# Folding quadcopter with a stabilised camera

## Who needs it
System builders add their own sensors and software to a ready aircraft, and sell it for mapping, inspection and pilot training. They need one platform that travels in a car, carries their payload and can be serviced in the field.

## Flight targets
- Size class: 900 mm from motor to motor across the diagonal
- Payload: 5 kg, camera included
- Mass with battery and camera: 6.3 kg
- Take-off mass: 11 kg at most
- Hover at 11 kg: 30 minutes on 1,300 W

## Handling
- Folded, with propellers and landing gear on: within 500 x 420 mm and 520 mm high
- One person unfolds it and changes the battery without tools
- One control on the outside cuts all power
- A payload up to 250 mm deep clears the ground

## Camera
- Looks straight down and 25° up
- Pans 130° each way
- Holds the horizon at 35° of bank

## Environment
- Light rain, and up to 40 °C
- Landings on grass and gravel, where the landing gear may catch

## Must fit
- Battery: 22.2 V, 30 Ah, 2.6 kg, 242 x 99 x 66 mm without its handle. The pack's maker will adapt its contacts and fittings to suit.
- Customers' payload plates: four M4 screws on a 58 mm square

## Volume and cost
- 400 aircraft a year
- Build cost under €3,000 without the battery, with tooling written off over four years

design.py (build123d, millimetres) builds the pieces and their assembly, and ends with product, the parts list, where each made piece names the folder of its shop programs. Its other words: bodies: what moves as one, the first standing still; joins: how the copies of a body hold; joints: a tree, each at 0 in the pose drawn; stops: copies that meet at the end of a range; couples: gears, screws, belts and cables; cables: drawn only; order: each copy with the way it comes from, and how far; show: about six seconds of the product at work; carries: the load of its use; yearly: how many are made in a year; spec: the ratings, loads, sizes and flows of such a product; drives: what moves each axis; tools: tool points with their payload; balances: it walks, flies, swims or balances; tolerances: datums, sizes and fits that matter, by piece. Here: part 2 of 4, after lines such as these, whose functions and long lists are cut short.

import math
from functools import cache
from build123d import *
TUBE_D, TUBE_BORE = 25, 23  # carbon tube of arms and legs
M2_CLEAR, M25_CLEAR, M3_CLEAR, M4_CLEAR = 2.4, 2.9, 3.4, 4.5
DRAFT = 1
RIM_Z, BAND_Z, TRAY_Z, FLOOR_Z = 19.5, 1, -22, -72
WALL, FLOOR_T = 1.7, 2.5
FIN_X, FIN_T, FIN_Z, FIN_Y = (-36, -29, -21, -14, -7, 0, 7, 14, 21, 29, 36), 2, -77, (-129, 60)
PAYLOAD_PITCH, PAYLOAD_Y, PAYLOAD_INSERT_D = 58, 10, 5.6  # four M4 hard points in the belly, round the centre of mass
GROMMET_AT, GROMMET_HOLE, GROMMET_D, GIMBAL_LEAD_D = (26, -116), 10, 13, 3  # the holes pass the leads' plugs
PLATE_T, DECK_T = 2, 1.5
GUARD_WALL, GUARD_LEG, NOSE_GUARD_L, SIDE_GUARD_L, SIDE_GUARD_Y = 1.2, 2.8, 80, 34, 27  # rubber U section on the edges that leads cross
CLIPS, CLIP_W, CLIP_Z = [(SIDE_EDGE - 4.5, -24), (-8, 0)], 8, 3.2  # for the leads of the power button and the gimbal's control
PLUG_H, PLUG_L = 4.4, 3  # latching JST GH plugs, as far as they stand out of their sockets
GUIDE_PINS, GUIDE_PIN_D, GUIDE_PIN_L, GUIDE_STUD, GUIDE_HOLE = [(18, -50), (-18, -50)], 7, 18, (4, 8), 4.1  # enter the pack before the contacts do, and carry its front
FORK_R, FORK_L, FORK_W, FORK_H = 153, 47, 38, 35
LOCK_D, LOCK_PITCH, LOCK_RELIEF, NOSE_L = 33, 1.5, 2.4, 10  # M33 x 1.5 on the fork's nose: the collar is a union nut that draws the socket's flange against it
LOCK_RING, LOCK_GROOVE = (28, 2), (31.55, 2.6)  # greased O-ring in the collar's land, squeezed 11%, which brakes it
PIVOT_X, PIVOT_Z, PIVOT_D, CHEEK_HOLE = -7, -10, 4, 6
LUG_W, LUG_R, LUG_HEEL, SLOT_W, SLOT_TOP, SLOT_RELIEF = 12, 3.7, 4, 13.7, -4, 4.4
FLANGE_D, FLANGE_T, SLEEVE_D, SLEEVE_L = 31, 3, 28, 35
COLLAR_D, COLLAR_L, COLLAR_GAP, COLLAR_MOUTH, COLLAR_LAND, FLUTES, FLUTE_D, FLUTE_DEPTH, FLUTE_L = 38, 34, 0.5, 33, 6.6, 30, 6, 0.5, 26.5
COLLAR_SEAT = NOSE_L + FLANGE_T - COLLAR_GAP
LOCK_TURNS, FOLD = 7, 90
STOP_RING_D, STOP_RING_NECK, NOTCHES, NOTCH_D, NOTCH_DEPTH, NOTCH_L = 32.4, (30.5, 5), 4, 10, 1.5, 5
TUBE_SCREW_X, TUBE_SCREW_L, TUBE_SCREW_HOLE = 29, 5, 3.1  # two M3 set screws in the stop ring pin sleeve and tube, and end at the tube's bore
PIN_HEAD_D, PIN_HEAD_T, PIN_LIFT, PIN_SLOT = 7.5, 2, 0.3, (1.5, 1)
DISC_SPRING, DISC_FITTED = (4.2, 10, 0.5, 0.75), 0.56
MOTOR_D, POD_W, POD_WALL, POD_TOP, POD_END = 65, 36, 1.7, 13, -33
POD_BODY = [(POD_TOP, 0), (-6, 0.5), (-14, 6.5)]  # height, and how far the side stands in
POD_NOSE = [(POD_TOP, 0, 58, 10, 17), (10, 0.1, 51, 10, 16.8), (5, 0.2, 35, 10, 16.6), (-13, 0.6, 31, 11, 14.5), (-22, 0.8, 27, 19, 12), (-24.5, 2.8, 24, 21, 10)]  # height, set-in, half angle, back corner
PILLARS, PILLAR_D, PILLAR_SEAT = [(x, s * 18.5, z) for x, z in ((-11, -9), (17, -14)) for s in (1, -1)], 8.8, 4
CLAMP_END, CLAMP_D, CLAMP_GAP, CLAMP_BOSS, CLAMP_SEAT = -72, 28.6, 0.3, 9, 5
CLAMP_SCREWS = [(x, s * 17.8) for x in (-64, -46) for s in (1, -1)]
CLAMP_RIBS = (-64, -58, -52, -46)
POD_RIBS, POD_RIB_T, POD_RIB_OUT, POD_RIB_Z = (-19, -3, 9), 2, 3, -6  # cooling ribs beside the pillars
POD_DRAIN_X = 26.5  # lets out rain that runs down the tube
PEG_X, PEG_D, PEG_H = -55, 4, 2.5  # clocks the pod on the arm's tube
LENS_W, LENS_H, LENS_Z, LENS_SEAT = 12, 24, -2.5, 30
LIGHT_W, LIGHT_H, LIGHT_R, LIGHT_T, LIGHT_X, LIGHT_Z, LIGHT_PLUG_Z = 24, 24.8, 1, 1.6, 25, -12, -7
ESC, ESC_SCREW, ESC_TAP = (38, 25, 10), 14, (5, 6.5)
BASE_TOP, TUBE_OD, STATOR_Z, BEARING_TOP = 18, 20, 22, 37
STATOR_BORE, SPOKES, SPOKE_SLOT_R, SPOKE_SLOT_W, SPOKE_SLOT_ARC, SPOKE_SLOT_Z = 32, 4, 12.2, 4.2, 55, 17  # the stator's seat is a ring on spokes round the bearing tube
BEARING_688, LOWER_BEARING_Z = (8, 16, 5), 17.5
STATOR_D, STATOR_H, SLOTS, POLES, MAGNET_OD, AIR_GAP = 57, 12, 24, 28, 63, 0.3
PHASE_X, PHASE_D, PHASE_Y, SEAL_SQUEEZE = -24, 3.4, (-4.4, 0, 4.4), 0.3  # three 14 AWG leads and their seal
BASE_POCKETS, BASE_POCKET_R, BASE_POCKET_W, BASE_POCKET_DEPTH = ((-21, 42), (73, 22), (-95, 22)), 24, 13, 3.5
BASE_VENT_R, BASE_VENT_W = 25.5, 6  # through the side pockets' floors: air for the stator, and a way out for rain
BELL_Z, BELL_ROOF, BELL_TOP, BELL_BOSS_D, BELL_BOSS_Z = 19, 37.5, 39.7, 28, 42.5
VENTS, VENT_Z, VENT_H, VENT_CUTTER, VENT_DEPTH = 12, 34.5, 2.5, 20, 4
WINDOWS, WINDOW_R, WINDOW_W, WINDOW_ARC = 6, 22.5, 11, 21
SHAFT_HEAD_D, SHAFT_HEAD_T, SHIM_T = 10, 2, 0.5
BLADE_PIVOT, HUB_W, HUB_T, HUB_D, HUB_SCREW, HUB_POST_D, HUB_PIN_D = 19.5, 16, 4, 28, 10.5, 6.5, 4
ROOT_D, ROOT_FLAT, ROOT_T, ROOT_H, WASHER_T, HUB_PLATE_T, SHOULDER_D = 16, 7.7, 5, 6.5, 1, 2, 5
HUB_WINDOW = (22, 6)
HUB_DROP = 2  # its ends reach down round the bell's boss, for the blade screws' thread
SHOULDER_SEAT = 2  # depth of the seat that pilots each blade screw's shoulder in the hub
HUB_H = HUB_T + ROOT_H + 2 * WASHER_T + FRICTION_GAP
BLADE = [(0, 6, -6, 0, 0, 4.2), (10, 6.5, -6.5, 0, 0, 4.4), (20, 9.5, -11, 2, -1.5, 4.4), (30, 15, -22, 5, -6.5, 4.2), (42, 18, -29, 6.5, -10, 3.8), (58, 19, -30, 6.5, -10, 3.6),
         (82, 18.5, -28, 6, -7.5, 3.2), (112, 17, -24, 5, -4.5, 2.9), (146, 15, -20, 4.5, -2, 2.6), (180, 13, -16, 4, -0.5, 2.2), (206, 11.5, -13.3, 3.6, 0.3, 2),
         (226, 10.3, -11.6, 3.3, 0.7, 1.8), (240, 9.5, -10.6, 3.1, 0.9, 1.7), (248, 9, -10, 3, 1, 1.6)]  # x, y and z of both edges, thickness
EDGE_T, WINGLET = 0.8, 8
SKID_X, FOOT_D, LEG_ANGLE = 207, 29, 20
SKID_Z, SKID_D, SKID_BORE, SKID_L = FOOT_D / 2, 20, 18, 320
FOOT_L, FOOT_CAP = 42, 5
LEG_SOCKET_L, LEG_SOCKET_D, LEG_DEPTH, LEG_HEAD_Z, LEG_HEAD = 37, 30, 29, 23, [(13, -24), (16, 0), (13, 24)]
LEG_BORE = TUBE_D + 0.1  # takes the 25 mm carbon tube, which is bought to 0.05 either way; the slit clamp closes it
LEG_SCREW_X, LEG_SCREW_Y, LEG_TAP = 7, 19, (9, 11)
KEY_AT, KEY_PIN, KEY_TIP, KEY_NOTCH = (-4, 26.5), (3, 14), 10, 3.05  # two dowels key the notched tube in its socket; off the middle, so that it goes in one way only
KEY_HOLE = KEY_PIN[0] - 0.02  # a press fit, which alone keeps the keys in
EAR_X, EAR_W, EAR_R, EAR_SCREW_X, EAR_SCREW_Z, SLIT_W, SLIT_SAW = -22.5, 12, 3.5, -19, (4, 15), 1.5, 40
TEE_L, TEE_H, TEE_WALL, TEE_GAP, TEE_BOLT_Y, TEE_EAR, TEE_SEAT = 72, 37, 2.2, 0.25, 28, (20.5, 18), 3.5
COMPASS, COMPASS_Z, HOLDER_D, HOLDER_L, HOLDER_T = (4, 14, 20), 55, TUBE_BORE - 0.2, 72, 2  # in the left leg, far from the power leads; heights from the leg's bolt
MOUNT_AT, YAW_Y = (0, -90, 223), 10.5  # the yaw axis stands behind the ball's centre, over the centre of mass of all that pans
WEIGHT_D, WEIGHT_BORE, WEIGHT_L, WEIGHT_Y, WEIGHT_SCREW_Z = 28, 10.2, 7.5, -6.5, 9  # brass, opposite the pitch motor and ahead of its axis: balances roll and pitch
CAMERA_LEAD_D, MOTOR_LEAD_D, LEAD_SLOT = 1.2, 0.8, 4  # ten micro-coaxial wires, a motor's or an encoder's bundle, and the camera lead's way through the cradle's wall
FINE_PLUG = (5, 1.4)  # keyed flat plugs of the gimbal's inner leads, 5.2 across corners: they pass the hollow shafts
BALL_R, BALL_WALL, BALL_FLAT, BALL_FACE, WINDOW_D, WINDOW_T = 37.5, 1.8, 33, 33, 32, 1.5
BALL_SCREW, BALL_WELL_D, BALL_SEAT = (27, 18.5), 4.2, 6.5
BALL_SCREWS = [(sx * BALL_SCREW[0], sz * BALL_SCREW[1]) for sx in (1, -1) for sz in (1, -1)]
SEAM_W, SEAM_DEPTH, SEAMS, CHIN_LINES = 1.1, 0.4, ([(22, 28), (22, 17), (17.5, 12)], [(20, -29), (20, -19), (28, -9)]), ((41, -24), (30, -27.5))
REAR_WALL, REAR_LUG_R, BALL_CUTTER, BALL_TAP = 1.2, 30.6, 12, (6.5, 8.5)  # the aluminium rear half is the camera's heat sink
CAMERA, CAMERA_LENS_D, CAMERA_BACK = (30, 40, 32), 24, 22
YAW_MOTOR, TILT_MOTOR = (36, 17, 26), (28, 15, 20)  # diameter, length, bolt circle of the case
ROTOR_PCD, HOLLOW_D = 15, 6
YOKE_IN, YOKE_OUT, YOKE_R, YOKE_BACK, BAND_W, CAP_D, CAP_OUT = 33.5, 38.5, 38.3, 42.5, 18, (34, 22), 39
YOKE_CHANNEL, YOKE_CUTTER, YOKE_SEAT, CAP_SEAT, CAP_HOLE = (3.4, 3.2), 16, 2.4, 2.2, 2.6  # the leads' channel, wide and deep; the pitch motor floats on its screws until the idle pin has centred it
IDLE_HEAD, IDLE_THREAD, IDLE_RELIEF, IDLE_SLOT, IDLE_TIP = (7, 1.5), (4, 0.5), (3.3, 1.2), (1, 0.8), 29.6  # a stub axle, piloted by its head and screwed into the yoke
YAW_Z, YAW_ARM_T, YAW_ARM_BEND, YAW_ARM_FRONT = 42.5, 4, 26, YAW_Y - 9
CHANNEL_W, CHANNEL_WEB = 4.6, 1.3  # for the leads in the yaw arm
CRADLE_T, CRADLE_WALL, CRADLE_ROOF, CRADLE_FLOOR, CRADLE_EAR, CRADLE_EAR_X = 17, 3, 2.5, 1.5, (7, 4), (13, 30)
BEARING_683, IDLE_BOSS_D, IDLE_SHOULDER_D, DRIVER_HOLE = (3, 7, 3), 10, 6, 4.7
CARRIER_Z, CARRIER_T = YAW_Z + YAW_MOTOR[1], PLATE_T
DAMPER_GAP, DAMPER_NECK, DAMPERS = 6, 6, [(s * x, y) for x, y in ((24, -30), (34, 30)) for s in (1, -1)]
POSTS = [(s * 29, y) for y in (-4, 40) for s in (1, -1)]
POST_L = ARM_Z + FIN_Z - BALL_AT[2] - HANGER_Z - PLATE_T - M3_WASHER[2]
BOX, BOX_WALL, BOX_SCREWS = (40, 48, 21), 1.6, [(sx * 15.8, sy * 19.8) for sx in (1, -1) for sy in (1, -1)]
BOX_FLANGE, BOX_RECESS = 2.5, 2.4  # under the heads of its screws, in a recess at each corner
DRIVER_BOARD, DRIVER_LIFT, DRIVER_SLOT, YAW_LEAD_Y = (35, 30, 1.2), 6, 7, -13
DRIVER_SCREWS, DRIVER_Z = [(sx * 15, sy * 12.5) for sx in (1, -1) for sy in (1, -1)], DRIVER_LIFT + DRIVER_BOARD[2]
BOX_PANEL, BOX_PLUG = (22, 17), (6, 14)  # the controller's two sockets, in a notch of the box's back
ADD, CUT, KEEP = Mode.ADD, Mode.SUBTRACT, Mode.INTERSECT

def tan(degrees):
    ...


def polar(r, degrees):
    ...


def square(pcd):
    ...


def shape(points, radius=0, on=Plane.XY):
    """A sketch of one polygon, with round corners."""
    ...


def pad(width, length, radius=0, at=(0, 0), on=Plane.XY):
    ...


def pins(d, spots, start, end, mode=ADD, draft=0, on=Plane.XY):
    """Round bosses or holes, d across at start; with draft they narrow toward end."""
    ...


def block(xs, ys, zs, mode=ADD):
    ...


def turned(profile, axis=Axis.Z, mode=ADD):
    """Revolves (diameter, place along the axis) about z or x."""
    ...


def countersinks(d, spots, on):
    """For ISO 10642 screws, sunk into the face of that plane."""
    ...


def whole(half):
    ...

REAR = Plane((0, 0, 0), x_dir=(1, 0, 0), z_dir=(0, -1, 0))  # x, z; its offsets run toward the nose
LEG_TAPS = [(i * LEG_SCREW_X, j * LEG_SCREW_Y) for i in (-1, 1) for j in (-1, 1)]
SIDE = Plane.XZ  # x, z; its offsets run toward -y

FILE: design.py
FLUTE_R = COLLAR_D / 2 - FLUTE_DEPTH + FLUTE_D / 2
COLLAR_BORE, COLLAR_RELIEF_D = SLEEVE_D + 0.1, LOCK_D + 0.3
COLLAR_THREAD_END, COLLAR_LAND_END, LOCK_RING_Z = COLLAR_SEAT - LOCK_RELIEF, COLLAR_SEAT + COLLAR_LAND, COLLAR_SEAT + COLLAR_LAND / 2
LOCK_GROOVE_Z = (LOCK_RING_Z - LOCK_GROOVE[1] / 2, LOCK_RING_Z + LOCK_GROOVE[1] / 2)


def flutes():
    return [polar(FLUTE_R, 360 * k / FLUTES) for k in range(FLUTES)]


@cache
def make_lock_collar():
    with BuildPart() as part:
        turned([(LOCK_D + 0.2, 0), (COLLAR_D - 0.8, 0), (COLLAR_D, 0.4), (COLLAR_D, COLLAR_L - 4), (COLLAR_D - 3, COLLAR_L), (COLLAR_MOUTH, COLLAR_L), (COLLAR_MOUTH, COLLAR_LAND_END),
                (COLLAR_BORE, COLLAR_LAND_END), (COLLAR_BORE, COLLAR_SEAT), (COLLAR_RELIEF_D, COLLAR_SEAT), (COLLAR_RELIEF_D, COLLAR_THREAD_END), (LOCK_D, COLLAR_THREAD_END), (LOCK_D, 0.1)])
        pins(LOCK_GROOVE[0], [(0, 0)], *LOCK_GROOVE_Z, CUT)
        pins(FLUTE_D, flutes(), 0, FLUTE_L, CUT)
    return part.part


STOP_RING_X = FLANGE_T + COLLAR_LAND + LOCK_TURNS * LOCK_PITCH
STOP_RING_BORE, STOP_RING_L, STOP_RING_TAP = SLEEVE_D + 0.06, SLEEVE_L - STOP_RING_X, TUBE_SCREW_X - STOP_RING_X
STOP_RING = [(STOP_RING_D - 1.6, STOP_RING_L), (STOP_RING_D, STOP_RING_L - 0.8), (STOP_RING_D, STOP_RING_NECK[1]), (STOP_RING_NECK[0], STOP_RING_NECK[1]), (STOP_RING_NECK[0], 0)]


def notches():
    return [polar(STOP_RING_D / 2 - NOTCH_DEPTH + NOTCH_D / 2, 360 * (k + 0.5) / NOTCHES) for k in range(NOTCHES)]


def make_stop_ring():  # stops the unscrewed collar, and carries the set screws that pin the tube
    with BuildPart() as part:
        turned([*STOP_RING, (STOP_RING_BORE, 0), (STOP_RING_BORE, STOP_RING_L)])
        pins(NOTCH_D, notches(), STOP_RING_L, STOP_RING_L - NOTCH_L, CUT)
        pins(3, [(0, STOP_RING_TAP)], -STOP_RING_D, STOP_RING_D, CUT, on=SIDE)
    return part.part


PIN_D, PIN_NECK_D, PIN_RELIEF_D = PIVOT_D - 0.04, CHEEK_HOLE - 0.04, 3
PIN_STEP = -PIN_LIFT - (FORK_W - SLOT_W) / 2
PIN_THREAD, PIN_L = -PIN_LIFT - FORK_W - 0.3, FORK_W + 7.5
PIN_RELIEF = PIN_THREAD + 1.5


def make_hinge_pin():
    """Its step presses the near washer on the lug, and the lug on the far washer; springs and nut draw its M4 end."""
    with BuildPart() as part:
        turned([(0, PIN_HEAD_T), (PIN_HEAD_D - 1, PIN_HEAD_T), (PIN_HEAD_D, PIN_HEAD_T - 0.5), (PIN_HEAD_D, 0), (PIN_NECK_D, 0), (PIN_NECK_D, PIN_STEP), (PIN_D, PIN_STEP), (PIN_D, PIN_RELIEF),
                (PIN_RELIEF_D, PIN_RELIEF), (PIN_RELIEF_D, PIN_THREAD), (PIVOT_D, PIN_THREAD), (PIVOT_D, 0.5 - PIN_L), (PIVOT_D - 1, -PIN_L), (0, -PIN_L)])
        block((-PIN_HEAD_D, PIN_HEAD_D), (-PIN_SLOT[0] / 2, PIN_SLOT[0] / 2), (PIN_HEAD_T - PIN_SLOT[1], PIN_HEAD_T), CUT)
    return part.part


# ---------------------------------------------------------------- motor pod
def pod_section(z, r, front, back):
    """A plan with a round nose: front and back are the corners at its ends."""
    with BuildSketch(Plane.XY.offset(z)) as sketch:
        with BuildLine():
            ThreePointArc((front[0], -front[1]), (r, 0), front)
            Polyline(front, *back, *[(x, -y) for x, y in reversed(back)], (front[0], -front[1]))
        make_face()
    return sketch.sketch


@cache
def pod_form(depth=0):
    """The housing's tub and nose: outside at depth 0, inside at depth 1."""
    wall, r, body, nose = POD_WALL * depth, MOTOR_D / 2, [], []
    lift = lambda z, last: z + bool(depth) if z == POD_TOP else z + wall if last else z + wall * 0.4 * (z < 0)
    for z, by in POD_BODY:
        by, end = by + wall * (0.5 if z == POD_BODY[-1][0] else 1), POD_END + wall + min(by, 1) * 0.5
        body.append(pod_section(lift(z, z == POD_BODY[-1][0]), 22, (20, POD_W / 2 - by), [(end + 6.5 - wall / 2, POD_W / 2 - by), (end, 10.5 - by / 2)]))
    for z, by, angle, x, y in POD_NOSE:
        front = polar(r - by - wall, angle - 2 * wall)
        nose.append(pod_section(lift(z, z == POD_NOSE[-1][0]), r - by - wall, front, [(x + wall, y - wall)]))
    with BuildPart() as part:
        loft(body, ruled=True)
        loft(nose, ruled=True)
    return part.part


def half_clamp(side):
    """Half a sleeve for the arm's tube, above or below its axis, with the bosses of its four screws."""
    gap, end = side * CLAMP_GAP, POD_END + (5 if side < 0 else -0.2)
    with BuildPart() as part:
        pins(CLAMP_D, [(0, 0)], CLAMP_END, end, on=Plane.YZ)
        extrude(pad(end - CLAMP_END, 50, 0, ((end + CLAMP_END) / 2, 0), Plane.XY.offset(gap)), side * 20, taper=DRAFT, mode=KEEP)
        pins(CLAMP_BOSS + 0.4, CLAMP_SCREWS, gap, 9 if side > 0 else -12, draft=DRAFT)
    return part.part


def clamp_ribs(side):
    with BuildPart() as part:
        for x in CLAMP_RIBS:
            extrude(pad(2.2, 30, 0, (x, 0), Plane.XY.offset(side * CLAMP_GAP)), side * 18, taper=DRAFT)
        pins(CLAMP_D + 3, [(0, 0)], CLAMP_END, POD_END, KEEP, on=Plane.YZ)
    return part.part


def lens_outline(grow, x):
    with BuildSketch(Plane.YZ.offset(x)) as sketch:
        with Locations((0, LENS_Z)):
            SlotOverall(LENS_H + 2 * grow, LENS_W + 2 * grow, rotation=90)
    return sketch.sketch


def lens_recess():
    with BuildPart() as part:
        extrude(lens_outline(0.1, LENS_SEAT), 6, taper=-2)
        extrude(lens_outline(-1.8, LENS_SEAT), -3)
    return part.part


def lead_notch():
    with BuildPart() as part:
        extrude(shape([(-7, -9), (7, -9), (7.5, POD_TOP + 1), (-7.5, POD_TOP + 1)], on=Plane.YZ.offset(POD_END - 1)), 6)
    return part.part


def tube_room():
    """For the 25 mm carbon tube, open upward along the housing's end wall."""
    r = TUBE_D / 2
    with BuildPart() as part:
        pins(TUBE_D, [(0, 0)], CLAMP_END - 25, POD_END + 2, on=Plane.YZ)
        extrude(shape(whole([(r, -CLAMP_GAP), (r + 0.4, POD_TOP + 1)]), on=Plane.YZ.offset(POD_END + 2)), CLAMP_END - POD_END - 27)
        extrude(shape([(CLAMP_END - 25, -r), (POD_END + 0.35, -r), (POD_END + 0.65, POD_TOP + 1), (CLAMP_END - 25, POD_TOP + 1)], on=SIDE), 20, both=True, mode=KEEP)
    return part.part


def nut_pockets():
    with BuildSketch(Plane.XY.offset(-CLAMP_SEAT)) as sketch:
        with Locations(*CLAMP_SCREWS):
            RegularPolygon(5.6 / 2, 6, major_radius=False)
    return sketch.sketch


@cache
def make_pod_housing():
    spots = [p[:2] for p in PILLARS]
    with BuildPart() as inside:  # guides of the light board, the lens's seat and the pillars' inner halves
        for side in (1, -1):
            extrude(pad(8, 8, 0, (LIGHT_X + 2.6, side * (LIGHT_W / 2 + 2.4)), Plane.XY.offset(LIGHT_Z + 16)), -28, taper=-DRAFT)
        extrude(pad(6, 14, 0, (LENS_SEAT + 1.7, 0), Plane.XY.offset(POD_TOP)), -38, taper=-0.8)
        pins(PILLAR_D + 0.4, spots, POD_TOP, -26, draft=-DRAFT)
        add(pod_form(0.5), mode=KEEP)
    with BuildPart() as ribs:
        for x in POD_RIBS:
            extrude(pad(POD_RIB_T + 0.5, POD_W + 2 * POD_RIB_OUT, 0.8, (x, 0), Plane.XY.offset(POD_TOP)), POD_RIB_Z - POD_TOP, taper=DRAFT)
    with BuildPart() as part:
        add([pod_form(), half_clamp(-1), clamp_ribs(-1), ribs.part])
        extrude(pad(6, CLAMP_D - 0.2, 0, (POD_END + 3, 0), Plane.XY.offset(-CLAMP_GAP)), POD_TOP + CLAMP_GAP, taper=DRAFT)  # ties the clamp's edges into the tub
        for x, y, z in PILLARS:
            pins(PILLAR_D + 0.6, [(x, y)], POD_TOP, z, draft=0.6)
        add(pod_form(1), mode=CUT)
        add(inside.part)
        extrude(pad(LIGHT_T + 0.1, LIGHT_W + 0.2, 0, (LIGHT_X + LIGHT_T / 2, 0), Plane.XY.offset(LIGHT_Z)), 17, taper=-0.5, mode=CUT)
        add([tube_room(), lens_recess(), lead_notch()], mode=CUT)
        pins(PEG_D, [(PEG_X, 0)], -TUBE_D / 2 - 0.5, PEG_H - TUBE_D / 2, draft=3)
        pins(2.5, [(POD_DRAIN_X, 0)], -20, -26, CUT)
        pins(5.8, spots, POD_TOP - PILLAR_SEAT, -26, CUT, -0.6)
        pins(M3_CLEAR, spots, POD_TOP, POD_TOP - PILLAR_SEAT, CUT, -2)
        pins(M3_CLEAR, CLAMP_SCREWS, 0, -CLAMP_SEAT, CUT, -2)
        extrude(nut_pockets(), -10, taper=-0.6, mode=CUT)
    return part.part


@cache
def make_pod_clamp():
    with BuildPart() as part:
        add([half_clamp(1), clamp_ribs(1)])
        loft([pad(9, 18, 0, (POD_END - 5, 0), Plane.XY.offset(9)), pad(1.6, 15, 0, (POD_END - 1.5, 0), Plane.XY.offset(BASE_TOP))])
        pins(TUBE_D, [(0, 0)], CLAMP_END - 1, POD_END, CUT, on=Plane.YZ)  # 25 mm carbon tube
        pins(5.8, CLAMP_SCREWS, CLAMP_SEAT, 20, CUT, -DRAFT)
        pins(M3_CLEAR, CLAMP_SCREWS, 0, CLAMP_SEAT, CUT, -2)
    return part.part


def make_pod_lens():
    with BuildPart() as part:
        extrude(lens_outline(0, LENS_SEAT), 3, taper=2)
        pins(MOTOR_D, [(0, 0)], -20, 20, KEEP)
    return part.part


def make_light_board():
    with BuildPart() as part:
        extrude(pad(LIGHT_W, LIGHT_H, LIGHT_R), LIGHT_T)
    return part.part


# ---------------------------------------------------------------- motor and propeller
BEARING_SEAT, BEARING_WAIST = BEARING_688[1] - 0.015, BEARING_688[1] - 1.6
STATOR_TOP, STATOR_SEAT = STATOR_Z + STATOR_H, STATOR_BORE - 0.04
BASE_TURNED = [(TUBE_OD - 0.6, BEARING_TOP), (TUBE_OD, BEARING_TOP - 0.3), (TUBE_OD, STATOR_TOP), (STATOR_SEAT - 0.8, STATOR_TOP), (STATOR_SEAT, STATOR_TOP - 0.4), (STATOR_SEAT, STATOR_Z),
               (STATOR_BORE + 2, STATOR_Z), (STATOR_BORE + 2, BASE_TOP), (MOTOR_D, BASE_TOP)]


def base_pockets():
    with BuildSketch() as sketch:
        for start, arc in BASE_POCKETS:
            with BuildLine(mode=Mode.PRIVATE) as path:
                CenterArc((0, 0), BASE_POCKET_R, start, arc)
            SlotArc(path.edge(), BASE_POCKET_W)
    return sketch.sketch


def spoke_slot(angle, on):
    with BuildSketch(on) as sketch:
        with BuildLine(mode=Mode.PRIVATE) as path:
            CenterArc((0, 0), SPOKE_SLOT_R, angle + 180 / SPOKES - SPOKE_SLOT_ARC / 2, SPOKE_SLOT_ARC)
        SlotArc(path.edge(), SPOKE_SLOT_W)
    return sketch.sketch


def base_vents():
    with BuildSketch() as sketch:
        for start, arc in BASE_POCKETS[1:]:
            with BuildLine(mode=Mode.PRIVATE) as path:
                CenterArc((0, 0), BASE_VENT_R, start, arc)
            SlotArc(path.edge(), BASE_VENT_W)
    return sketch.sketch


def phase_slot(grow=0, z=0):
    with BuildSketch(Plane.XY.offset(z)) as sketch:
        with Locations((PHASE_X, 0)):
            SlotCenterToCenter(2 * PHASE_Y[-1], PHASE_D + 2.6 + 2 * grow, rotation=90)
    return sketch.sketch


def make_lead_seal():  # plugs the base's slot round the phase leads
    with BuildPart() as part:
        extrude(phase_slot(SEAL_SQUEEZE, POD_TOP), BASE_TOP - POD_TOP)
        extrude(phase_slot(1, POD_TOP), -1.5)
        pins(PHASE_D, [(PHASE_X, y) for y in PHASE_Y], POD_TOP - 1.5, BASE_TOP, CUT)
    return part.part


@cache
def make_motor_base():
    seat, width = BEARING_SEAT, BEARING_688[2]
    with BuildPart() as part:
        turned([(seat + 0.8, POD_TOP), (MOTOR_D - 0.6, POD_TOP), (MOTOR_D, POD_TOP + 0.3), *BASE_TURNED[::-1], (seat + 0.6, BEARING_TOP), (seat, BEARING_TOP - 0.3),
                (seat, BEARING_TOP - width), (BEARING_WAIST, BEARING_TOP - width), (BEARING_WAIST, LOWER_BEARING_Z + width), (seat, LOWER_BEARING_Z + width), (seat, POD_TOP + 0.4)])
        extrude(Plane.XY.offset(BASE_TOP) * base_pockets(), -BASE_POCKET_DEPTH, mode=CUT)
        extrude(base_vents(), BASE_TOP, mode=CUT)
        extrude(phase_slot(), BASE_TOP, mode=CUT)
        pins(3, [p[:2] for p in PILLARS], POD_TOP, BASE_TOP, CUT)
        for k in range(SPOKES):
            extrude(spoke_slot(360 * k / SPOKES, Plane.XY.offset(SPOKE_SLOT_Z)), STATOR_TOP - SPOKE_SLOT_Z, mode=CUT)
        for d, depth in zip((2.5, 2.05), ESC_TAP):
            pins(d, whole([(ESC_SCREW, 0)]), POD_TOP, POD_TOP + depth, CUT)
    return part.part


VENT_R = MOTOR_D / 2 - VENT_DEPTH + VENT_CUTTER / 2
MAGNET_SEAT, BELL_BORE = MAGNET_OD + 0.06, MAGNET_OD - 3
BELL_TURNED = [(BELL_BOSS_D, BELL_BOSS_Z), (BELL_BOSS_D + 2, BELL_TOP), (MOTOR_D - 5, BELL_TOP), (MOTOR_D, BELL_ROOF + 0.5)]


def bell_window(angle, on):
    with BuildSketch(on) as sketch:
        with BuildLine(mode=Mode.PRIVATE) as path:
            CenterArc((0, 0), WINDOW_R, angle - WINDOW_ARC / 2, WINDOW_ARC)
        SlotArc(path.edge(), WINDOW_W)
    return sketch.sketch


def hub_screws():
    return [(0, HUB_SCREW), (0, -HUB_SCREW)]

@cache
def make_motor_bell():
    with BuildPart() as part:
        turned([(MAGNET_SEAT + 0.6, BELL_Z), (MOTOR_D, BELL_Z), *BELL_TURNED[::-1], (BEARING_688[0], BELL_BOSS_Z),
                (BEARING_688[0], BELL_ROOF), (BELL_BORE, BELL_ROOF), (BELL_BORE, STATOR_TOP), (MAGNET_SEAT, STATOR_TOP), (MAGNET_SEAT, BELL_Z + 0.3)])
        pins(VENT_CUTTER, [polar(VENT_R, 360 * k / VENTS) for k in range(VENTS)], VENT_Z, VENT_Z + VENT_H, CUT)
        for k in range(WINDOWS):
            extrude(bell_window(360 * k / WINDOWS, Plane.XY.offset(BELL_ROOF)), 3, mode=CUT)
        pins(3, hub_screws(), BELL_ROOF, BELL_BOSS_Z, CUT)
    return part.part


SHAFT_D, SHAFT_PRESS, SHAFT_TAP, SHAFT_TOP = BEARING_688[0] - 0.01, BEARING_688[0] + 0.03, (9, 12), BELL_BOSS_Z + SHAFT_HEAD_T
SHAFT_END = LOWER_BEARING_Z + 0.3  # short of the bearing's face, so that its screw clamps the inner rings
SHAFT = [(SHAFT_D - 0.6, SHAFT_END), (SHAFT_D, SHAFT_END + 0.3), (SHAFT_D, BELL_ROOF), (SHAFT_PRESS, BELL_ROOF + 0.5), (SHAFT_PRESS, BELL_BOSS_Z),
         (SHAFT_HEAD_D - 0.04, BELL_BOSS_Z), (SHAFT_HEAD_D - 0.04, SHAFT_TOP - 0.4), (SHAFT_HEAD_D - 0.84, SHAFT_TOP)]


def make_motor_shaft():
    end, tapped_to, drilled_to = SHAFT_END, *[SHAFT_END + depth for depth in SHAFT_TAP]
    with BuildPart() as part:
        turned([*SHAFT, (0, SHAFT_TOP), (0, drilled_to + 1.3), (4.2, drilled_to), (4.2, tapped_to), (5, tapped_to), (5, end)])
    return part.part


SPACER_BORE, SPACER_D, SPACER_L = BEARING_688[0] + 0.1, 10.4, BEARING_TOP - LOWER_BEARING_Z - 2 * BEARING_688[2]


def make_bearing_spacer():  # between the inner rings, faced to match the base's waist
    with BuildPart() as part:
        turned([(SPACER_BORE, 0), (SPACER_D, 0), (SPACER_D, SPACER_L), (SPACER_BORE, SPACER_L)])
    return part.part


def blade_pivots():
    return whole([(BLADE_PIVOT, 0)])


def hub_outline():
    with BuildSketch() as sketch:
        SlotCenterToCenter(2 * BLADE_PIVOT, HUB_W)
        Circle(HUB_D / 2 + 1)
        fillet([v for v in sketch.vertices() if 1 < abs(v.X) < BLADE_PIVOT - 1 and abs(v.Y) > 1], 5)
    return sketch.sketch


HUB_RECESS = HUB_D + 3
SHOULDER_EYE, EYE_POSITION = SHOULDER_D + 0.02, 0.03


@cache
def make_hub():
    with BuildPart() as part:
        extrude(hub_outline(), HUB_T)
        extrude(hub_outline(), -HUB_DROP)
        pins(HUB_RECESS, [(0, 0)], 0, -HUB_DROP, CUT)
        pins(HUB_POST_D, hub_screws(), HUB_T, HUB_H)
        pins(HUB_PIN_D, [(0, 0)], HUB_T, HUB_H)
        pins(SHAFT_HEAD_D, [(0, 0)], 0, SHAFT_HEAD_T + 0.3, CUT)  # pilots on the shaft's head
        pins(M3_CLEAR, hub_screws(), 0, HUB_H, CUT)
        pins(4, blade_pivots(), -HUB_DROP, HUB_T, CUT)
        pins(SHOULDER_EYE, blade_pivots(), HUB_T - SHOULDER_SEAT, HUB_T, CUT)
    return part.part


def make_hub_plate():
    with BuildPart() as part:
        extrude(hub_outline(), HUB_PLATE_T)
        extrude(pad(*HUB_WINDOW, 2.5), HUB_PLATE_T, mode=CUT)
        pins(M3_CLEAR, hub_screws(), 0, HUB_PLATE_T, CUT)
        pins(SHOULDER_EYE, blade_pivots(), 0, HUB_PLATE_T, CUT)
    return part.part


def camber_line(x, lead, trail, z_lead, z_trail):
    camber = 0.04 * (lead - trail) * min(x / 40, 1)
    return [(lead + (trail - lead) * t, z_lead + (z_trail - z_lead) * t + 4 * camber * t * (1 - t)) for t in (0, 0.08, 0.22, 0.4, 0.6, 0.82, 1)]


def airfoil(x, lead, trail, z_lead, z_trail, thickness):
    """A cambered section with a narrow land at each edge; round at the root."""
    swell = (0, 0.55, 0.9, 1, 0.85, 0.5, 0) if x > 15 else (0, 0.55, 0.85, 1, 0.95, 0.75, 0)
    with BuildSketch(Plane.YZ.offset(x)) as sketch:
        with BuildLine():
            top, low = [Spline(*[(y, z + side * (EDGE_T + (thickness - EDGE_T) * f) / 2) for (y, z), f in zip(camber_line(x, lead, trail, z_lead, z_trail), swell)]) for side in (1, -1)]
            Line(top @ 0, low @ 0)
            Line(top @ 1, low @ 1)
        make_face()
    return sketch.sketch


@cache
def make_blade_ccw():
    tip, lead, trail, z_lead, z_trail, _ = BLADE[-1]
    level = lambda y: z_lead + (z_trail - z_lead) * (lead - y) / (lead - trail)
    winglet = [Face(Wire.make_polygon([(tip - 0.2 - a, front, level(front) + z), (tip - 0.2 - a, back, level(back) + z), (tip - b, back, level(back) + z), (tip - b, front, level(front) + z)]))
               for a, b, front, back, z in ((0, 2.2, lead - 4, trail + 0.6, 0.3), (0.3, 1.6, lead - 9, trail + 3.5, -WINGLET))]
    with BuildPart() as part:
        loft([airfoil(*station) for station in BLADE])
        loft(winglet)
        for side in (1, -1):
            pins(ROOT_D, [(0, 0)], 0, side * ROOT_T / 2, draft=3)
            pins(12, [(0, 0)], 0, side * ROOT_H / 2, draft=3)
        pins(SHOULDER_D + 0.2, [(0, 0)], -ROOT_H, ROOT_H, CUT)
        block((-ROOT_D, -ROOT_FLAT), (-ROOT_D, ROOT_D), (-ROOT_H, ROOT_H), CUT)  # land for the gate
    return part.part


@cache
def make_blade_cw():
    with BuildPart() as part:
        add(make_blade_ccw())
        mirror(about=Plane.XZ, mode=Mode.REPLACE)
    return part.part


# ---------------------------------------------------------------- landing gear
LEG_FACE = Plane((0, 0, LEG_SOCKET_L), x_dir=(1, 0, -tan(LEG_ANGLE)), z_dir=(tan(LEG_ANGLE), 0, 1))  # bears under the chassis
SLIT_AT = (-TUBE_D / 2 + 1 - SLIT_SAW / 2, EAR_SCREW_Z[1])  # where the slitting saw stops


def sleeve_outline():
    with BuildSketch() as sketch:
        Circle(LEG_SOCKET_D / 2)
        add(pad(-EAR_X, EAR_W, 1, (EAR_X / 2, 0)))
        fillet([v for v in sketch.vertices() if abs(abs(v.Y) - EAR_W / 2) < 0.01 and v.X > EAR_X + 2], 4.2)
    return sketch.sketch


def head_outline():
    return shape(whole(LEG_HEAD), 4, Plane.XY.offset(LEG_HEAD_Z))


def leg_socket_side():
    return pad(50, 60, EAR_R, (EAR_X + 25, 30), SIDE)


@cache
def make_leg_socket():
    with BuildPart() as part:
        extrude(sleeve_outline(), LEG_HEAD_Z)
        extrude(leg_socket_side(), LEG_SOCKET_D, both=True, mode=KEEP)
        extrude(head_outline(), 25)
        split(bisect_by=LEG_FACE, keep=Keep.BOTTOM)
        turned([(0, 0), (LEG_BORE + 1, 0), (LEG_BORE, 0.5), (LEG_BORE, LEG_DEPTH), (TUBE_D - 4, LEG_DEPTH), (TUBE_D - 4, 50), (0, 50)], mode=CUT)  # 25 mm carbon tube
        pins(SLIT_SAW, [SLIT_AT], -SLIT_W / 2, SLIT_W / 2, CUT, on=SIDE)
        block((EAR_X, SLIT_AT[0] + SLIT_SAW / 2), (-SLIT_W / 2, SLIT_W / 2), (0, SLIT_AT[1]), CUT)
        pins(M3_CLEAR, [(EAR_SCREW_X, z) for z in EAR_SCREW_Z], 0, EAR_W, CUT, on=SIDE)
        pins(3, [(EAR_SCREW_X, z) for z in EAR_SCREW_Z], -EAR_W, 0, CUT, on=SIDE)
        pins(KEY_HOLE, [KEY_AT], -LEG_SOCKET_D, LEG_SOCKET_D, CUT, on=SIDE)
        pins(4, LEG_TAPS, 0, -LEG_TAP[0], CUT, on=LEG_FACE)
        pins(3.3, LEG_TAPS, 0, -LEG_TAP[1], CUT, on=LEG_FACE)
    return part.part


TEE_EARS = whole([TEE_EAR])
TEE_SEATS = (SKID_D / 2 + TEE_WALL + 0.4, TUBE_D / 2 + TEE_WALL + 0.5)  # of the bolts through skid and leg


@cache
def make_tee_half():
    """x runs along the skid, y up the leg."""
    up = Plane.ZX
    with BuildPart() as part:
        pins(SKID_D + 2 * TEE_WALL, [(0, 0)], -TEE_L / 2, TEE_L / 2, on=Plane.YZ)
        pins(TUBE_D + 2 * TEE_WALL, [(0, 0)], 6, TEE_H, on=up)
        pins(TUBE_D + 2 * TEE_WALL, [(0, 0)], 6, -6, draft=25, on=up)
        extrude(shape(whole([(TEE_L / 2 - 5, 8), (TEE_EAR[0] + 5, TEE_EAR[1] + 4), (TUBE_D / 2, TEE_H - 3)])), 2.5)
        pins(8.5, TEE_EARS, 0, TEE_SEAT, draft=2)
        pins(8.5, [(0, TEE_BOLT_Y)], 0, TEE_SEATS[1], draft=2)
        pins(9.5, [(0, 0)], 0, TEE_SEATS[0], draft=2)
        extrude(pad(TEE_L, TEE_H + 20, 0, (0, TEE_H / 2 - 10), Plane.XY.offset(TEE_GAP)), 20, taper=DRAFT, mode=KEEP)
        pins(SKID_D, [(0, 0)], -TEE_L, TEE_L, CUT, on=Plane.YZ)  # 20 mm carbon tube
        pins(TUBE_D, [(0, 0)], SKID_D / 2 - 2, TEE_H + 1, CUT, on=up)  # 25 mm carbon tube
        pins(10, [(0, 0)], TEE_SEATS[0], 20, CUT, -10)
        pins(M3_CLEAR, [*TEE_EARS, (0, 0), (0, TEE_BOLT_Y)], 0, 20, CUT)
    return part.part


FOOT_BORE = SKID_D - 1.5  # grips the 20 mm skid


def make_foot():
    with BuildPart() as part:
        turned([(0, 0), (FOOT_D - 5, 0), (FOOT_D - 2, 1.5), (FOOT_D - 1.5, 11), (FOOT_D, 12), (FOOT_D, 28), (FOOT_D - 1.5, 29), (FOOT_D - 2.5, FOOT_L - 2), (FOOT_D - 5, FOOT_L),
                (FOOT_BORE + 1.6, FOOT_L), (FOOT_BORE, FOOT_L - 1.5), (FOOT_BORE, FOOT_CAP), (0, FOOT_CAP)])
    return part.part


def make_compass_holder():  # bonded in the left leg, and clocked by the leg's bolt
    face = -COMPASS[0] / 2
    with BuildPart() as part:
        turned([(0, -5), (HOLDER_D - 1.6, -5), (HOLDER_D, -4.2), (HOLDER_D, 4), (0, 4)])
        turned([(0, HOLDER_L - 3), (HOLDER_D, HOLDER_L - 3), (HOLDER_D, HOLDER_L - 0.8), (HOLDER_D - 1.6, HOLDER_L), (0, HOLDER_L)])
        block((face - HOLDER_T, face), (-9, 9), (0, HOLDER_L))
        block((face, face + HOLDER_T), (-9, 9), (COMPASS_Z - COMPASS[2] / 2 - HOLDER_T, COMPASS_Z - COMPASS[2] / 2))  # the ledge that squares the compass
        block((face, HOLDER_D), (-4, 4), (HOLDER_L - 3, HOLDER_L), CUT)  # for the lead
        pins(M3_CLEAR, [(0, 0)], -HOLDER_D, HOLDER_D, CUT, on=Plane.YZ)
    return part.part


# ---------------------------------------------------------------- gimbal
PITCH_FACE = -YOKE_IN + TILT_MOTOR[1]
ROLL_BACK = YOKE_BACK + TILT_MOTOR[1]
PITCH_OPENING, IDLE_OPENING, OPENING_X = TILT_MOTOR[0] + 1, IDLE_BOSS_D + 1.2, 26


POST = [(7, 0), (7.5, 0.25), (7.5, 5), (5, 6.5), (5, POST_L)]


def make_gimbal_post():
    with BuildPart() as part:
        turned([(3, 0), *POST, (3, POST_L)])
    return part.part


def make_hanger_plate():
    with BuildPart() as part:
        extrude(shape(whole([(28, -37), (34, -25), (34, 17), (41, 24), (41, 36), (34, 45)]), 4), PLATE_T)
        extrude(pad(BOX[0] + 5, BOX[1] + 6, 7, (0, 0.75)), PLATE_T, mode=CUT)
        pins(DAMPER_NECK, DAMPERS, 0, PLATE_T, CUT)
        pins(M3_CLEAR, POSTS, 0, PLATE_T, CUT)
    return part.part


def make_carrier_plate():
    with BuildPart() as part:
        extrude(shape(whole([(12, -24), (21, -38), (32, -31), (20, -15), (20, 14), (41, 24), (38, 39), (16, 24)]), 4), CARRIER_T)
        pins(DAMPER_NECK, DAMPERS, 0, CARRIER_T, CUT)
        pins(M25_CLEAR, square(YAW_MOTOR[2]), 0, CARRIER_T, CUT)
        pins(2, BOX_SCREWS + DRIVER_SCREWS, 0, CARRIER_T, CUT)
        pins(13, [(0, 0)], 0, CARRIER_T, CUT)
        pins(7, [(0, YAW_LEAD_Y)], 0, CARRIER_T, CUT)
    return part.part


def box_form(wall=0):
    """Each corner is recessed down to a flange for its screw."""
    with BuildPart() as part:
        extrude(pad(BOX[0] - 2 * wall, BOX[1] - 2 * wall, 6 - wall), BOX[2] - wall, taper=1.5)
        fillet(part.faces().sort_by(Axis.Z)[-1].edges(), 3 - wall)
        for x, y in BOX_SCREWS:
            size, middle = 10 + 2 * (BOX_RECESS + wall), (x + math.copysign(5, x), y + math.copysign(5, y))
            extrude(pad(size, size, BOX_RECESS + wall, middle, Plane.XY.offset(-1 if wall else BOX_FLANGE)), BOX[2] + 2, taper=-0.7, mode=CUT)
    return part.part


def box_notch(grow=0):
    width, height = BOX_PANEL
    return shape(whole([(width / 2 + grow + 0.4, 0), (width / 2 + grow, height + grow)]), on=REAR.offset(-BOX[1] / 2))


@cache
def make_gimbal_box():
    with BuildPart() as part:
        add(box_form())
        add(box_form(BOX_WALL), mode=CUT)
        pins(M2_CLEAR, BOX_SCREWS, 0, BOX_FLANGE, CUT)
        extrude(box_notch(0.15), 3, mode=CUT)
    return part.part


def elbow(top, back, radius, front, low, on):
    """Side view of what lies under the yaw arm's bend."""
    with BuildSketch(on) as sketch:
        Polygon((front, low), (back, low), (back, top), (front, top), align=None)
        fillet(sketch.vertices().sort_by_distance((back, top))[0], radius)
    return sketch.sketch


YAW_ARM_BACK, ROLL_END = ROLL_BACK + YAW_ARM_T + 0.5, -TILT_MOTOR[0] / 2


def yaw_arm_side():
    with BuildSketch(Plane.YZ) as sketch:
        add(elbow(YAW_Z, YAW_ARM_BACK, YAW_ARM_BEND, YAW_ARM_FRONT, ROLL_END, Plane.XY))
        add(elbow(YAW_Z - YAW_ARM_T, ROLL_BACK, YAW_ARM_BEND - YAW_ARM_T - 2, YAW_ARM_FRONT, ROLL_END, Plane.XY), mode=CUT)
    return sketch.sketch


def yaw_arm_back():
    with BuildSketch(REAR.offset(-YAW_ARM_BACK)) as sketch:
        Circle(-ROLL_END)
        add(pad(BAND_W, YAW_Z, 0, (0, YAW_Z / 2)))
        fillet([v for v in sketch.vertices() if 1 < v.Y < -ROLL_END], 3.2)
    return sketch.sketch


def lead_channel(run_out=0):
    return elbow(YAW_Z - CHANNEL_WEB, YAW_ARM_BACK - CHANNEL_WEB, YAW_ARM_BEND - CHANNEL_WEB, YAW_ARM_FRONT - run_out, ROLL_END - run_out, Plane.YZ)


def yaw_screws():
    return [(x, y + YAW_Y) for x, y in square(ROTOR_PCD)]


@cache
def make_yaw_arm():
    under = YAW_Z - YAW_ARM_T
    with BuildPart() as part:
        extrude(yaw_arm_side(), TILT_MOTOR[0], both=True)
        extrude(yaw_arm_back(), YAW_ARM_BACK - YAW_ARM_FRONT, mode=KEEP)
        extrude(lead_channel(), CHANNEL_W / 2, both=True, mode=CUT)
        pins(HOLLOW_D, [(0, YAW_Y)], YAW_Z, under, CUT)
        pins(M2_CLEAR, yaw_screws(), YAW_Z, under, CUT)
        countersinks(2, square(ROTOR_PCD), Plane((0, YAW_Y, under), z_dir=(0, 0, -1)))
        pins(M2_CLEAR, square(TILT_MOTOR[2]), -ROLL_BACK, -YAW_ARM_BACK, CUT, on=REAR)
        countersinks(2, square(TILT_MOTOR[2]), Plane((0, YAW_ARM_BACK, 0), z_dir=(0, 1, 0)))
    return part.part


def yoke_bow(half_width, r, back):
    with BuildSketch() as sketch:
        Circle(r)
        add(pad(2 * half_width, back, 0, (0, back / 2)), mode=KEEP)
    return sketch.sketch


def yoke_plan():
    with BuildSketch() as hollow:
        add(yoke_bow(YOKE_IN, YOKE_R, YOKE_BACK))
        fillet([v for v in hollow.vertices() if v.Y > 1 and abs(v.X) > YOKE_IN - 1], 5.5)
    with BuildSketch() as sketch:
        add(yoke_bow(CAP_OUT, YOKE_BACK + 1, YOKE_BACK))
        add(hollow.sketch, mode=CUT)
        for side, d in zip((-1, 1), CAP_D):
            add(pad(CAP_OUT - YOKE_IN, d / 2, 0, (side * (CAP_OUT + YOKE_IN) / 2, -d / 4)))
    return sketch.sketch


def yoke_side(d):
    """A cap and the band behind it."""
    with BuildSketch(Plane.YZ) as sketch:
        Circle(d / 2)
        add(pad(YOKE_BACK + 2, BAND_W, 0, (YOKE_BACK / 2 + 1, 0)))
        fillet([v for v in sketch.vertices() if 1 < v.X < d / 2 and abs(v.Y) > 1], 3.2)
    return sketch.sketch


def yoke_channel():
    """What a disc cutter sweeps from the roll axis to the large cap's front, where the camera's lead enters as the ball slides in."""
    short = YOKE_CUTTER / 2 - YOKE_CHANNEL[1]
    with BuildSketch() as sketch:
        add(yoke_bow(YOKE_IN - short, YOKE_R - 0.3 - short, YOKE_BACK))
        add(pad(YOKE_BACK, YOKE_BACK, 0, (-YOKE_BACK / 2, YOKE_BACK / 2)), mode=KEEP)
        add(pad(YOKE_IN - short, CAP_D[0] / 2, 0, ((short - YOKE_IN) / 2, -CAP_D[0] / 4)))
        offset(amount=YOKE_CUTTER / 2)
    return sketch.sketch


@cache
def make_yoke():
    with BuildPart() as sides:
        for side, d in zip((-1, 1), CAP_D):
            extrude(yoke_side(d), side * YOKE_OUT)
            turned([(0, side * YOKE_OUT), (d, side * YOKE_OUT), (d - 1, side * CAP_OUT), (0, side * CAP_OUT)], Axis.X)
    with BuildPart() as part:
        extrude(yoke_plan(), CAP_D[0], both=True)
        add(sides.part, mode=KEEP)
        extrude(yoke_channel(), YOKE_CHANNEL[0] / 2, both=True, mode=CUT)
        pins(HOLLOW_D, [(0, 0)], -30, -YOKE_BACK, CUT, on=REAR)
        pins(M2_CLEAR, square(ROTOR_PCD), -30, -YOKE_BACK, CUT, on=REAR)
        pins(BALL_WELL_D, square(ROTOR_PCD), -30, YOKE_SEAT - YOKE_BACK, CUT, on=REAR)
        pins(CAP_HOLE, square(TILT_MOTOR[2]), -YOKE_IN, -CAP_OUT, CUT, on=Plane.YZ)
        pins(BALL_WELL_D + 0.3, square(TILT_MOTOR[2]), CAP_SEAT - CAP_OUT, -CAP_OUT, CUT, on=Plane.YZ)
        pins(IDLE_THREAD[0], [(0, 0)], YOKE_IN, CAP_OUT, CUT, on=Plane.YZ)
        pins(IDLE_HEAD[0], [(0, 0)], CAP_OUT - IDLE_HEAD[1], CAP_OUT, CUT, on=Plane.YZ)
    return part.part


IDLE_HEAD_D, IDLE_JOURNAL_D = IDLE_HEAD[0] - 0.04, BEARING_683[0] - 0.02  # slides into the 683 bearing
IDLE_STEP, IDLE_L, IDLE_NECK = YOKE_IN - CAP_OUT, CAP_OUT - IDLE_TIP, -IDLE_HEAD[1] - IDLE_RELIEF[1]
IDLE_SHANK = [(IDLE_JOURNAL_D - 0.6, -IDLE_L), (IDLE_JOURNAL_D, 0.3 - IDLE_L), (IDLE_JOURNAL_D, IDLE_STEP), (IDLE_THREAD[0] - 0.5, IDLE_STEP), (IDLE_THREAD[0], IDLE_STEP + 0.25)]


def make_idle_pin():
    """The head's face is at z = 0."""
    with BuildPart() as part:
        turned([(0, -IDLE_L), *IDLE_SHANK, (IDLE_THREAD[0], IDLE_NECK), (IDLE_RELIEF[0], IDLE_NECK), (IDLE_RELIEF[0], -IDLE_HEAD[1]), (IDLE_HEAD_D, -IDLE_HEAD[1]), (IDLE_HEAD_D, 0), (0, 0)])
        block((-IDLE_HEAD_D, IDLE_HEAD_D), (-IDLE_SLOT[0] / 2, IDLE_SLOT[0] / 2), (-IDLE_SLOT[1], 0), CUT)
    return part.part


CAMERA_SCREWS = [(-8, 0), (8, 0)]
CRADLE_IN, CRADLE_Z = -PITCH_FACE - CRADLE_WALL, (-CAMERA[2] / 2 - 0.5 - CRADLE_FLOOR, CAMERA[2] / 2 + CRADLE_ROOF)
IDLE_SEAT = BEARING_683[1] - 0.01  # 683 bearing, pressed in by its outer ring up to the shoulder


def cradle_outline(on=REAR):
    return pad(-2 * PITCH_FACE, CRADLE_Z[1] - CRADLE_Z[0], 0, (0, sum(CRADLE_Z) / 2), on)


def cradle_window():
    return pad(2 * CRADLE_IN, CAMERA[2] + 0.5, 2.2, (0, -0.25), REAR)


def cradle_ears():
    """Four ears bear on the rim of the ball's rear half, and lead the camera's heat into it."""
    with BuildSketch(REAR) as sketch:
        for x, z in BALL_SCREWS:
            with Locations((math.copysign(sum(CRADLE_EAR_X) / 2, x), z)):
                RectangleRounded(CRADLE_EAR_X[1] - CRADLE_EAR_X[0], CRADLE_EAR[0], 1)
        Circle(BALL_R - BALL_WALL - 0.6, mode=KEEP)
        add(cradle_outline(Plane.XY))
        fillet([v for v in sketch.vertices() if abs(abs(v.X) + PITCH_FACE) < 0.01 or min(abs(v.Y - z) for z in CRADLE_Z) < 0.01 and abs(v.X) < -PITCH_FACE], 2.2)
    return sketch.sketch


def lead_slot():
    with BuildSketch(Plane.YZ.offset(PITCH_FACE)) as sketch:
        Circle(HOLLOW_D / 2)
        add(pad(CRADLE_T, LEAD_SLOT, 0, (CRADLE_T / 2, 0)))
    return sketch.sketch


@cache
def make_cradle():
    with BuildPart() as part:
        extrude(cradle_outline(), CRADLE_T / 2, both=True)
        extrude(cradle_ears(), CRADLE_EAR[1])
        extrude(cradle_window(), CRADLE_T, both=True, mode=CUT)
        turned([(0, -PITCH_FACE), (IDLE_BOSS_D, -PITCH_FACE), (IDLE_BOSS_D, BALL_FLAT), (0, BALL_FLAT)], Axis.X)
        turned([(0, 0), (IDLE_SHOULDER_D, 0), (IDLE_SHOULDER_D, BALL_FLAT - BEARING_683[2]), (IDLE_SEAT, BALL_FLAT - BEARING_683[2]), (IDLE_SEAT, BALL_FLAT - 0.3), (IDLE_SEAT + 0.6, BALL_FLAT), (0, BALL_FLAT)], Axis.X, CUT)
        extrude(lead_slot(), CRADLE_WALL, mode=CUT)
        pins(M2_CLEAR, square(ROTOR_PCD), PITCH_FACE, 0, CUT, on=Plane.YZ)
        countersinks(2, square(ROTOR_PCD), Plane((-CRADLE_IN, 0, 0), z_dir=(1, 0, 0)))
        pins(DRIVER_HOLE, square(ROTOR_PCD), 0, -PITCH_FACE, CUT, on=Plane.YZ)
        pins(2, [(0, WEIGHT_SCREW_Z)], CRADLE_IN, -PITCH_FACE, CUT, on=Plane.YZ)
        pins(M2_CLEAR, BALL_SCREWS, 0, CRADLE_EAR[1], CUT, on=REAR)
        pins(M2_CLEAR, CAMERA_SCREWS, 0, CRADLE_Z[1], CUT)
    return part.part


WEIGHT_HOLES = ((WEIGHT_BORE, (-WEIGHT_Y, 0)), (M2_CLEAR, (-WEIGHT_Y, WEIGHT_SCREW_Z)))


def make_balance_weight():  # sits on the cradle's boss, clocked by a screw
    with BuildPart() as part:
        turned([(0, 0), (WEIGHT_D, 0), (WEIGHT_D, WEIGHT_L - 0.5), (WEIGHT_D - 1, WEIGHT_L), (0, WEIGHT_L)])
        for d, spot in WEIGHT_HOLES:
            pins(d, [spot], 0, WEIGHT_L, CUT)
    return part.part


@cache
def ball_form(wall=0):
    with BuildPart() as part:
        Sphere(BALL_R - wall, rotation=(0, 90, 0))
        flat = BALL_FLAT - wall
        extrude(shape(whole([(flat - 0.4, wall * 1.6 - BALL_FACE), (flat, 0), (flat - 0.5, 40)])), 40, both=True, mode=KEEP)
    return part.part


def ball_openings():
    """Round the pitch motor and the idle boss."""
    pins(PITCH_OPENING, [(0, 0)], -OPENING_X, -40, CUT, on=Plane.YZ)
    pins(IDLE_OPENING, [(0, 0)], OPENING_X, 40, CUT, on=Plane.YZ)


@cache
def make_ball_front():
    with BuildPart() as seams:  # the lines of the brow and chin panels
        for sx in (1, -1):
            for line in SEAMS:
                extrude(shape([(sx * x, z) for x, z in line] + [(sx * (x + SEAM_W), z) for x, z in reversed(line)], on=REAR.offset(5)), 35)
        for width, z in CHIN_LINES:
            extrude(pad(width, SEAM_W, 0, (0, z), REAR.offset(5)), 35)
        add(ball_form(SEAM_DEPTH), mode=CUT)
    with BuildPart() as bosses:
        for x, z in BALL_SCREWS:
            with BuildSketch(REAR.offset(CRADLE_EAR[1])):
                SlotCenterPoint((1.15 * x, 1.15 * z), (x, z), BALL_WELL_D + 2.4)
            extrude(amount=BALL_R - 10, taper=-0.6)
        add(ball_form(BALL_WALL / 2), mode=KEEP)
    with BuildPart() as part:
        add(ball_form())
        add(ball_form(BALL_WALL), mode=CUT)
        block((-40, 40), (0, -40), (-40, 40), KEEP)
        add(bosses.part)
        ball_openings()
        add(seams.part, mode=CUT)
        pins(WINDOW_D + 0.2, [(0, 0)], BALL_FACE - WINDOW_T, 40, CUT, on=REAR)
        pins(WINDOW_D - 4, [(0, 0)], 25, 40, CUT, on=REAR)
        pins(BALL_WELL_D, BALL_SCREWS, BALL_SEAT, 40, CUT, -0.6, REAR)
        pins(M2_CLEAR, BALL_SCREWS, CRADLE_EAR[1], BALL_SEAT, CUT, on=REAR)
    return part.part


REAR_CORE = BALL_R - REAR_WALL - BALL_CUTTER / 2


def rear_room():
    """Bounds the centre of the ball mill that hollows the rear half: two flats, and four chords that leave metal for the screws."""
    (x, z), flat = BALL_SCREW, BALL_FLAT - REAR_WALL - BALL_CUTTER / 2
    reach = (REAR_LUG_R - BALL_CUTTER / 2) * math.hypot(x, z)
    corner, tip = (reach - flat * x) / z, reach / z
    return shape([(0, -tip), (flat, -corner), (flat, corner), (0, tip), (-flat, corner), (-flat, -corner)], on=REAR)


@cache
def make_ball_rear():
    with BuildPart() as hollow:
        Sphere(REAR_CORE, rotation=(0, 0, -90))
        extrude(rear_room(), BALL_R, both=True, mode=KEEP)
        offset(amount=BALL_CUTTER / 2)
    with BuildPart() as part:
        Sphere(BALL_R, rotation=(90, 0, 0))
        block((-BALL_FLAT, BALL_FLAT), (0, 40), (-40, 40), KEEP)
        add(hollow.part, mode=CUT)
        ball_openings()
        for d, depth in zip((2, 1.6), BALL_TAP):
            pins(d, BALL_SCREWS, 0, -depth, CUT, on=REAR)
    return part.part


def make_camera_window():
    with BuildPart() as part:
        pins(WINDOW_D, [(0, 0)], 0, WINDOW_T)
    return part.part


# ---------------------------------------------------------------- bought parts
def hexagon(flats, z):
    with BuildSketch(Plane.XY.offset(z)) as sketch:
        RegularPolygon(flats / 2, 6, major_radius=False)
    return sketch.sketch


@cache
def screw(standard, d, length):
    key = {2: 1.5, 2.5: 2, 3: 2.5, 4: 3, 5: 4}[d] * (1 if standard == "ISO4762" else 0.8)
    shank = [(0, -length), (0.76 * d, -length), (d, 0.12 * d - length)]
    cap = {2: 3.8, 2.5: 4.5, 3: 5.5, 4: 7}.get(d)
    head = {"ISO4762": lambda: [(d, 0), (cap, 0), (cap, 0.9 * d), (0.9 * cap, d)],
            "ISO7380": lambda: [(d, 0), (1.9 * d, 0), (1.9 * d, 0.1 * d), (1.6 * d, 0.3 * d), (d, 0.55 * d)],
            "ISO10642": lambda: [(d, -0.62 * d), (2.24 * d, 0)]}[standard]()
    with BuildPart() as part:
        turned([*shank, *head, (0, head[-1][1])])
        extrude(hexagon(key, head[-1][1]), -0.42 * d, mode=CUT)
    return part.part


@cache
def ring(bore, outside, height):
    with BuildPart() as part:
        turned([(bore, 0), (outside, 0), (outside, height), (bore, height)])
    return part.part


def dowel(d, length):
    with BuildPart() as part:
        turned([(0, 0), (0.8 * d, 0), (d, 0.1 * d), (d, length - 0.1 * d), (0.8 * d, length), (0, length)])
    return part.part


def grooved_pin(d, length, grooved):
    """Three raised ridges run over its last part."""
    with BuildPart() as part:
        add(dowel(d, length))
        with BuildSketch(Plane.XY.offset(length - grooved)):
            with PolarLocations(d / 2 - 0.1, 3):
                Rectangle(0.36, 0.4)
        extrude(amount=grooved - 0.8)
    return part.part


def o_ring(bore, cord):
    with BuildPart() as part:
        Torus((bore + cord) / 2, cord / 2)
    return part.part


def bearing_rings(bore, outside, width):
    third = (outside - bore) * 0.325
    return ring(bore, bore + third, width), ring(bore + third + 0.4, outside, width)


def lock_nut(d=3):
    flats, metal, height = {3: (5.5, 2.4, 4), 4: (7, 3.2, 5)}[d]
    with BuildPart() as part:
        extrude(hexagon(flats, 0), metal)
        turned([(0, metal), (0.94 * flats, metal), (0.8 * flats, height), (0, height)])
        pins(d, [(0, 0)], 0, height, CUT)
    return part.part


def clinch_nut():
    with BuildPart() as part:
        turned([(3, -0.9), (4.2, -0.9), (4.2, 0), (6.3, 0), (6.3, 1.5), (3, 1.5)])
    return part.part


PAYLOAD_INSERT_L = FLOOR_Z + FLOOR_T - FIN_Z


def payload_insert():
    """Its flange lies on the hull's floor, and closes the thread against rain."""
    with BuildPart() as part:
        turned([(4, 0), (PAYLOAD_INSERT_D, 0), (PAYLOAD_INSERT_D, PAYLOAD_INSERT_L), (9, PAYLOAD_INSERT_L), (9, PAYLOAD_INSERT_L + 1), (0, PAYLOAD_INSERT_L + 1), (0, PAYLOAD_INSERT_L), (4, PAYLOAD_INSERT_L)])
    return part.part


def disc_spring():
    """As fitted; its rim lies on z = 0."""
    bore, outside, t, _ = DISC_SPRING
    with BuildPart() as part:
        turned([(outside, 0), (outside, t), (bore, DISC_FITTED), (bore, DISC_FITTED - t)])
    return part.part


def set_screw(d, length):
    with BuildPart() as part:
        turned([(0, -length), (0.76 * d, -length), (d, 0.12 * d - length), (d, 0), (0, 0)])
        extrude(hexagon(d / 2, 0), -0.65 * d, mode=CUT)
    return part.part


def guide_pin():
    d, stud = GUIDE_STUD
    with BuildPart() as part:
        turned([(0, -stud), (d - 1, -stud), (d, 0.5 - stud), (d, 0), (GUIDE_PIN_D, 0), (GUIDE_PIN_D, GUIDE_PIN_L - 3), (GUIDE_PIN_D - 3, GUIDE_PIN_L), (0, GUIDE_PIN_L)])
        extrude(hexagon(2.5, GUIDE_PIN_L), -3, mode=CUT)
    return part.part

def plug(at, way, width):
    """A keyed socket with its plug in, on the face of a unit."""
    face = Plane(at, x_dir=Vector(0, 0, 1).cross(Vector(way)), z_dir=way).offset(-1)
    extrude(pad(width, PLUG_H, on=face), PLUG_L + 1)
    extrude(pad(2, 1, 0, (0, PLUG_H / 2 + 0.5), face), PLUG_L)


def fine_plug(face):
    """Stands in its sunk socket on that face."""
    extrude(pad(*FINE_PLUG, on=face.offset(-0.5)), PLUG_L + 0.5)


STANDOFFS = {2: (4, 0.4, 4.5), 3: (5, 0.5, 7)}  # across flats, pitch, depth of thread


def standoff(d, length, stud):
    flats, _, depth = STANDOFFS[d]
    with BuildPart() as part:
        extrude(hexagon(flats, 0), length)
        pins(d, [(0, 0)], 0, -stud)
        pins(d, [(0, 0)], length, length - depth, CUT)
    return part.part


def edge_guard(length):
    """The plate's edge lies along x, its underside at z = 0, and the plate toward +y."""
    with BuildPart() as part:
        extrude(pad(GUARD_LEG + GUARD_WALL, PLATE_T + 2 * GUARD_WALL, 0.8, ((GUARD_LEG - GUARD_WALL) / 2, PLATE_T / 2), Plane.YZ), length / 2, both=True)
        block((-length, length), (0, GUARD_LEG), (0, PLATE_T), CUT)
    return part.part


def lead_clip():
    with BuildPart() as part:
        extrude(pad(CLIP_W, CLIP_W, 1), 1)
        extrude(pad(GIMBAL_LEAD_D + 2, CLIP_Z + 2, 1, (0, CLIP_Z / 2 + 1.5), REAR), 2.5, both=True)
        pins(GIMBAL_LEAD_D, [(0, CLIP_Z)], -CLIP_W, CLIP_W, CUT, on=REAR)
        block((-0.8, 0.8), (-CLIP_W, CLIP_W), (CLIP_Z, 2 * CLIP_Z), CUT)
    return part.part
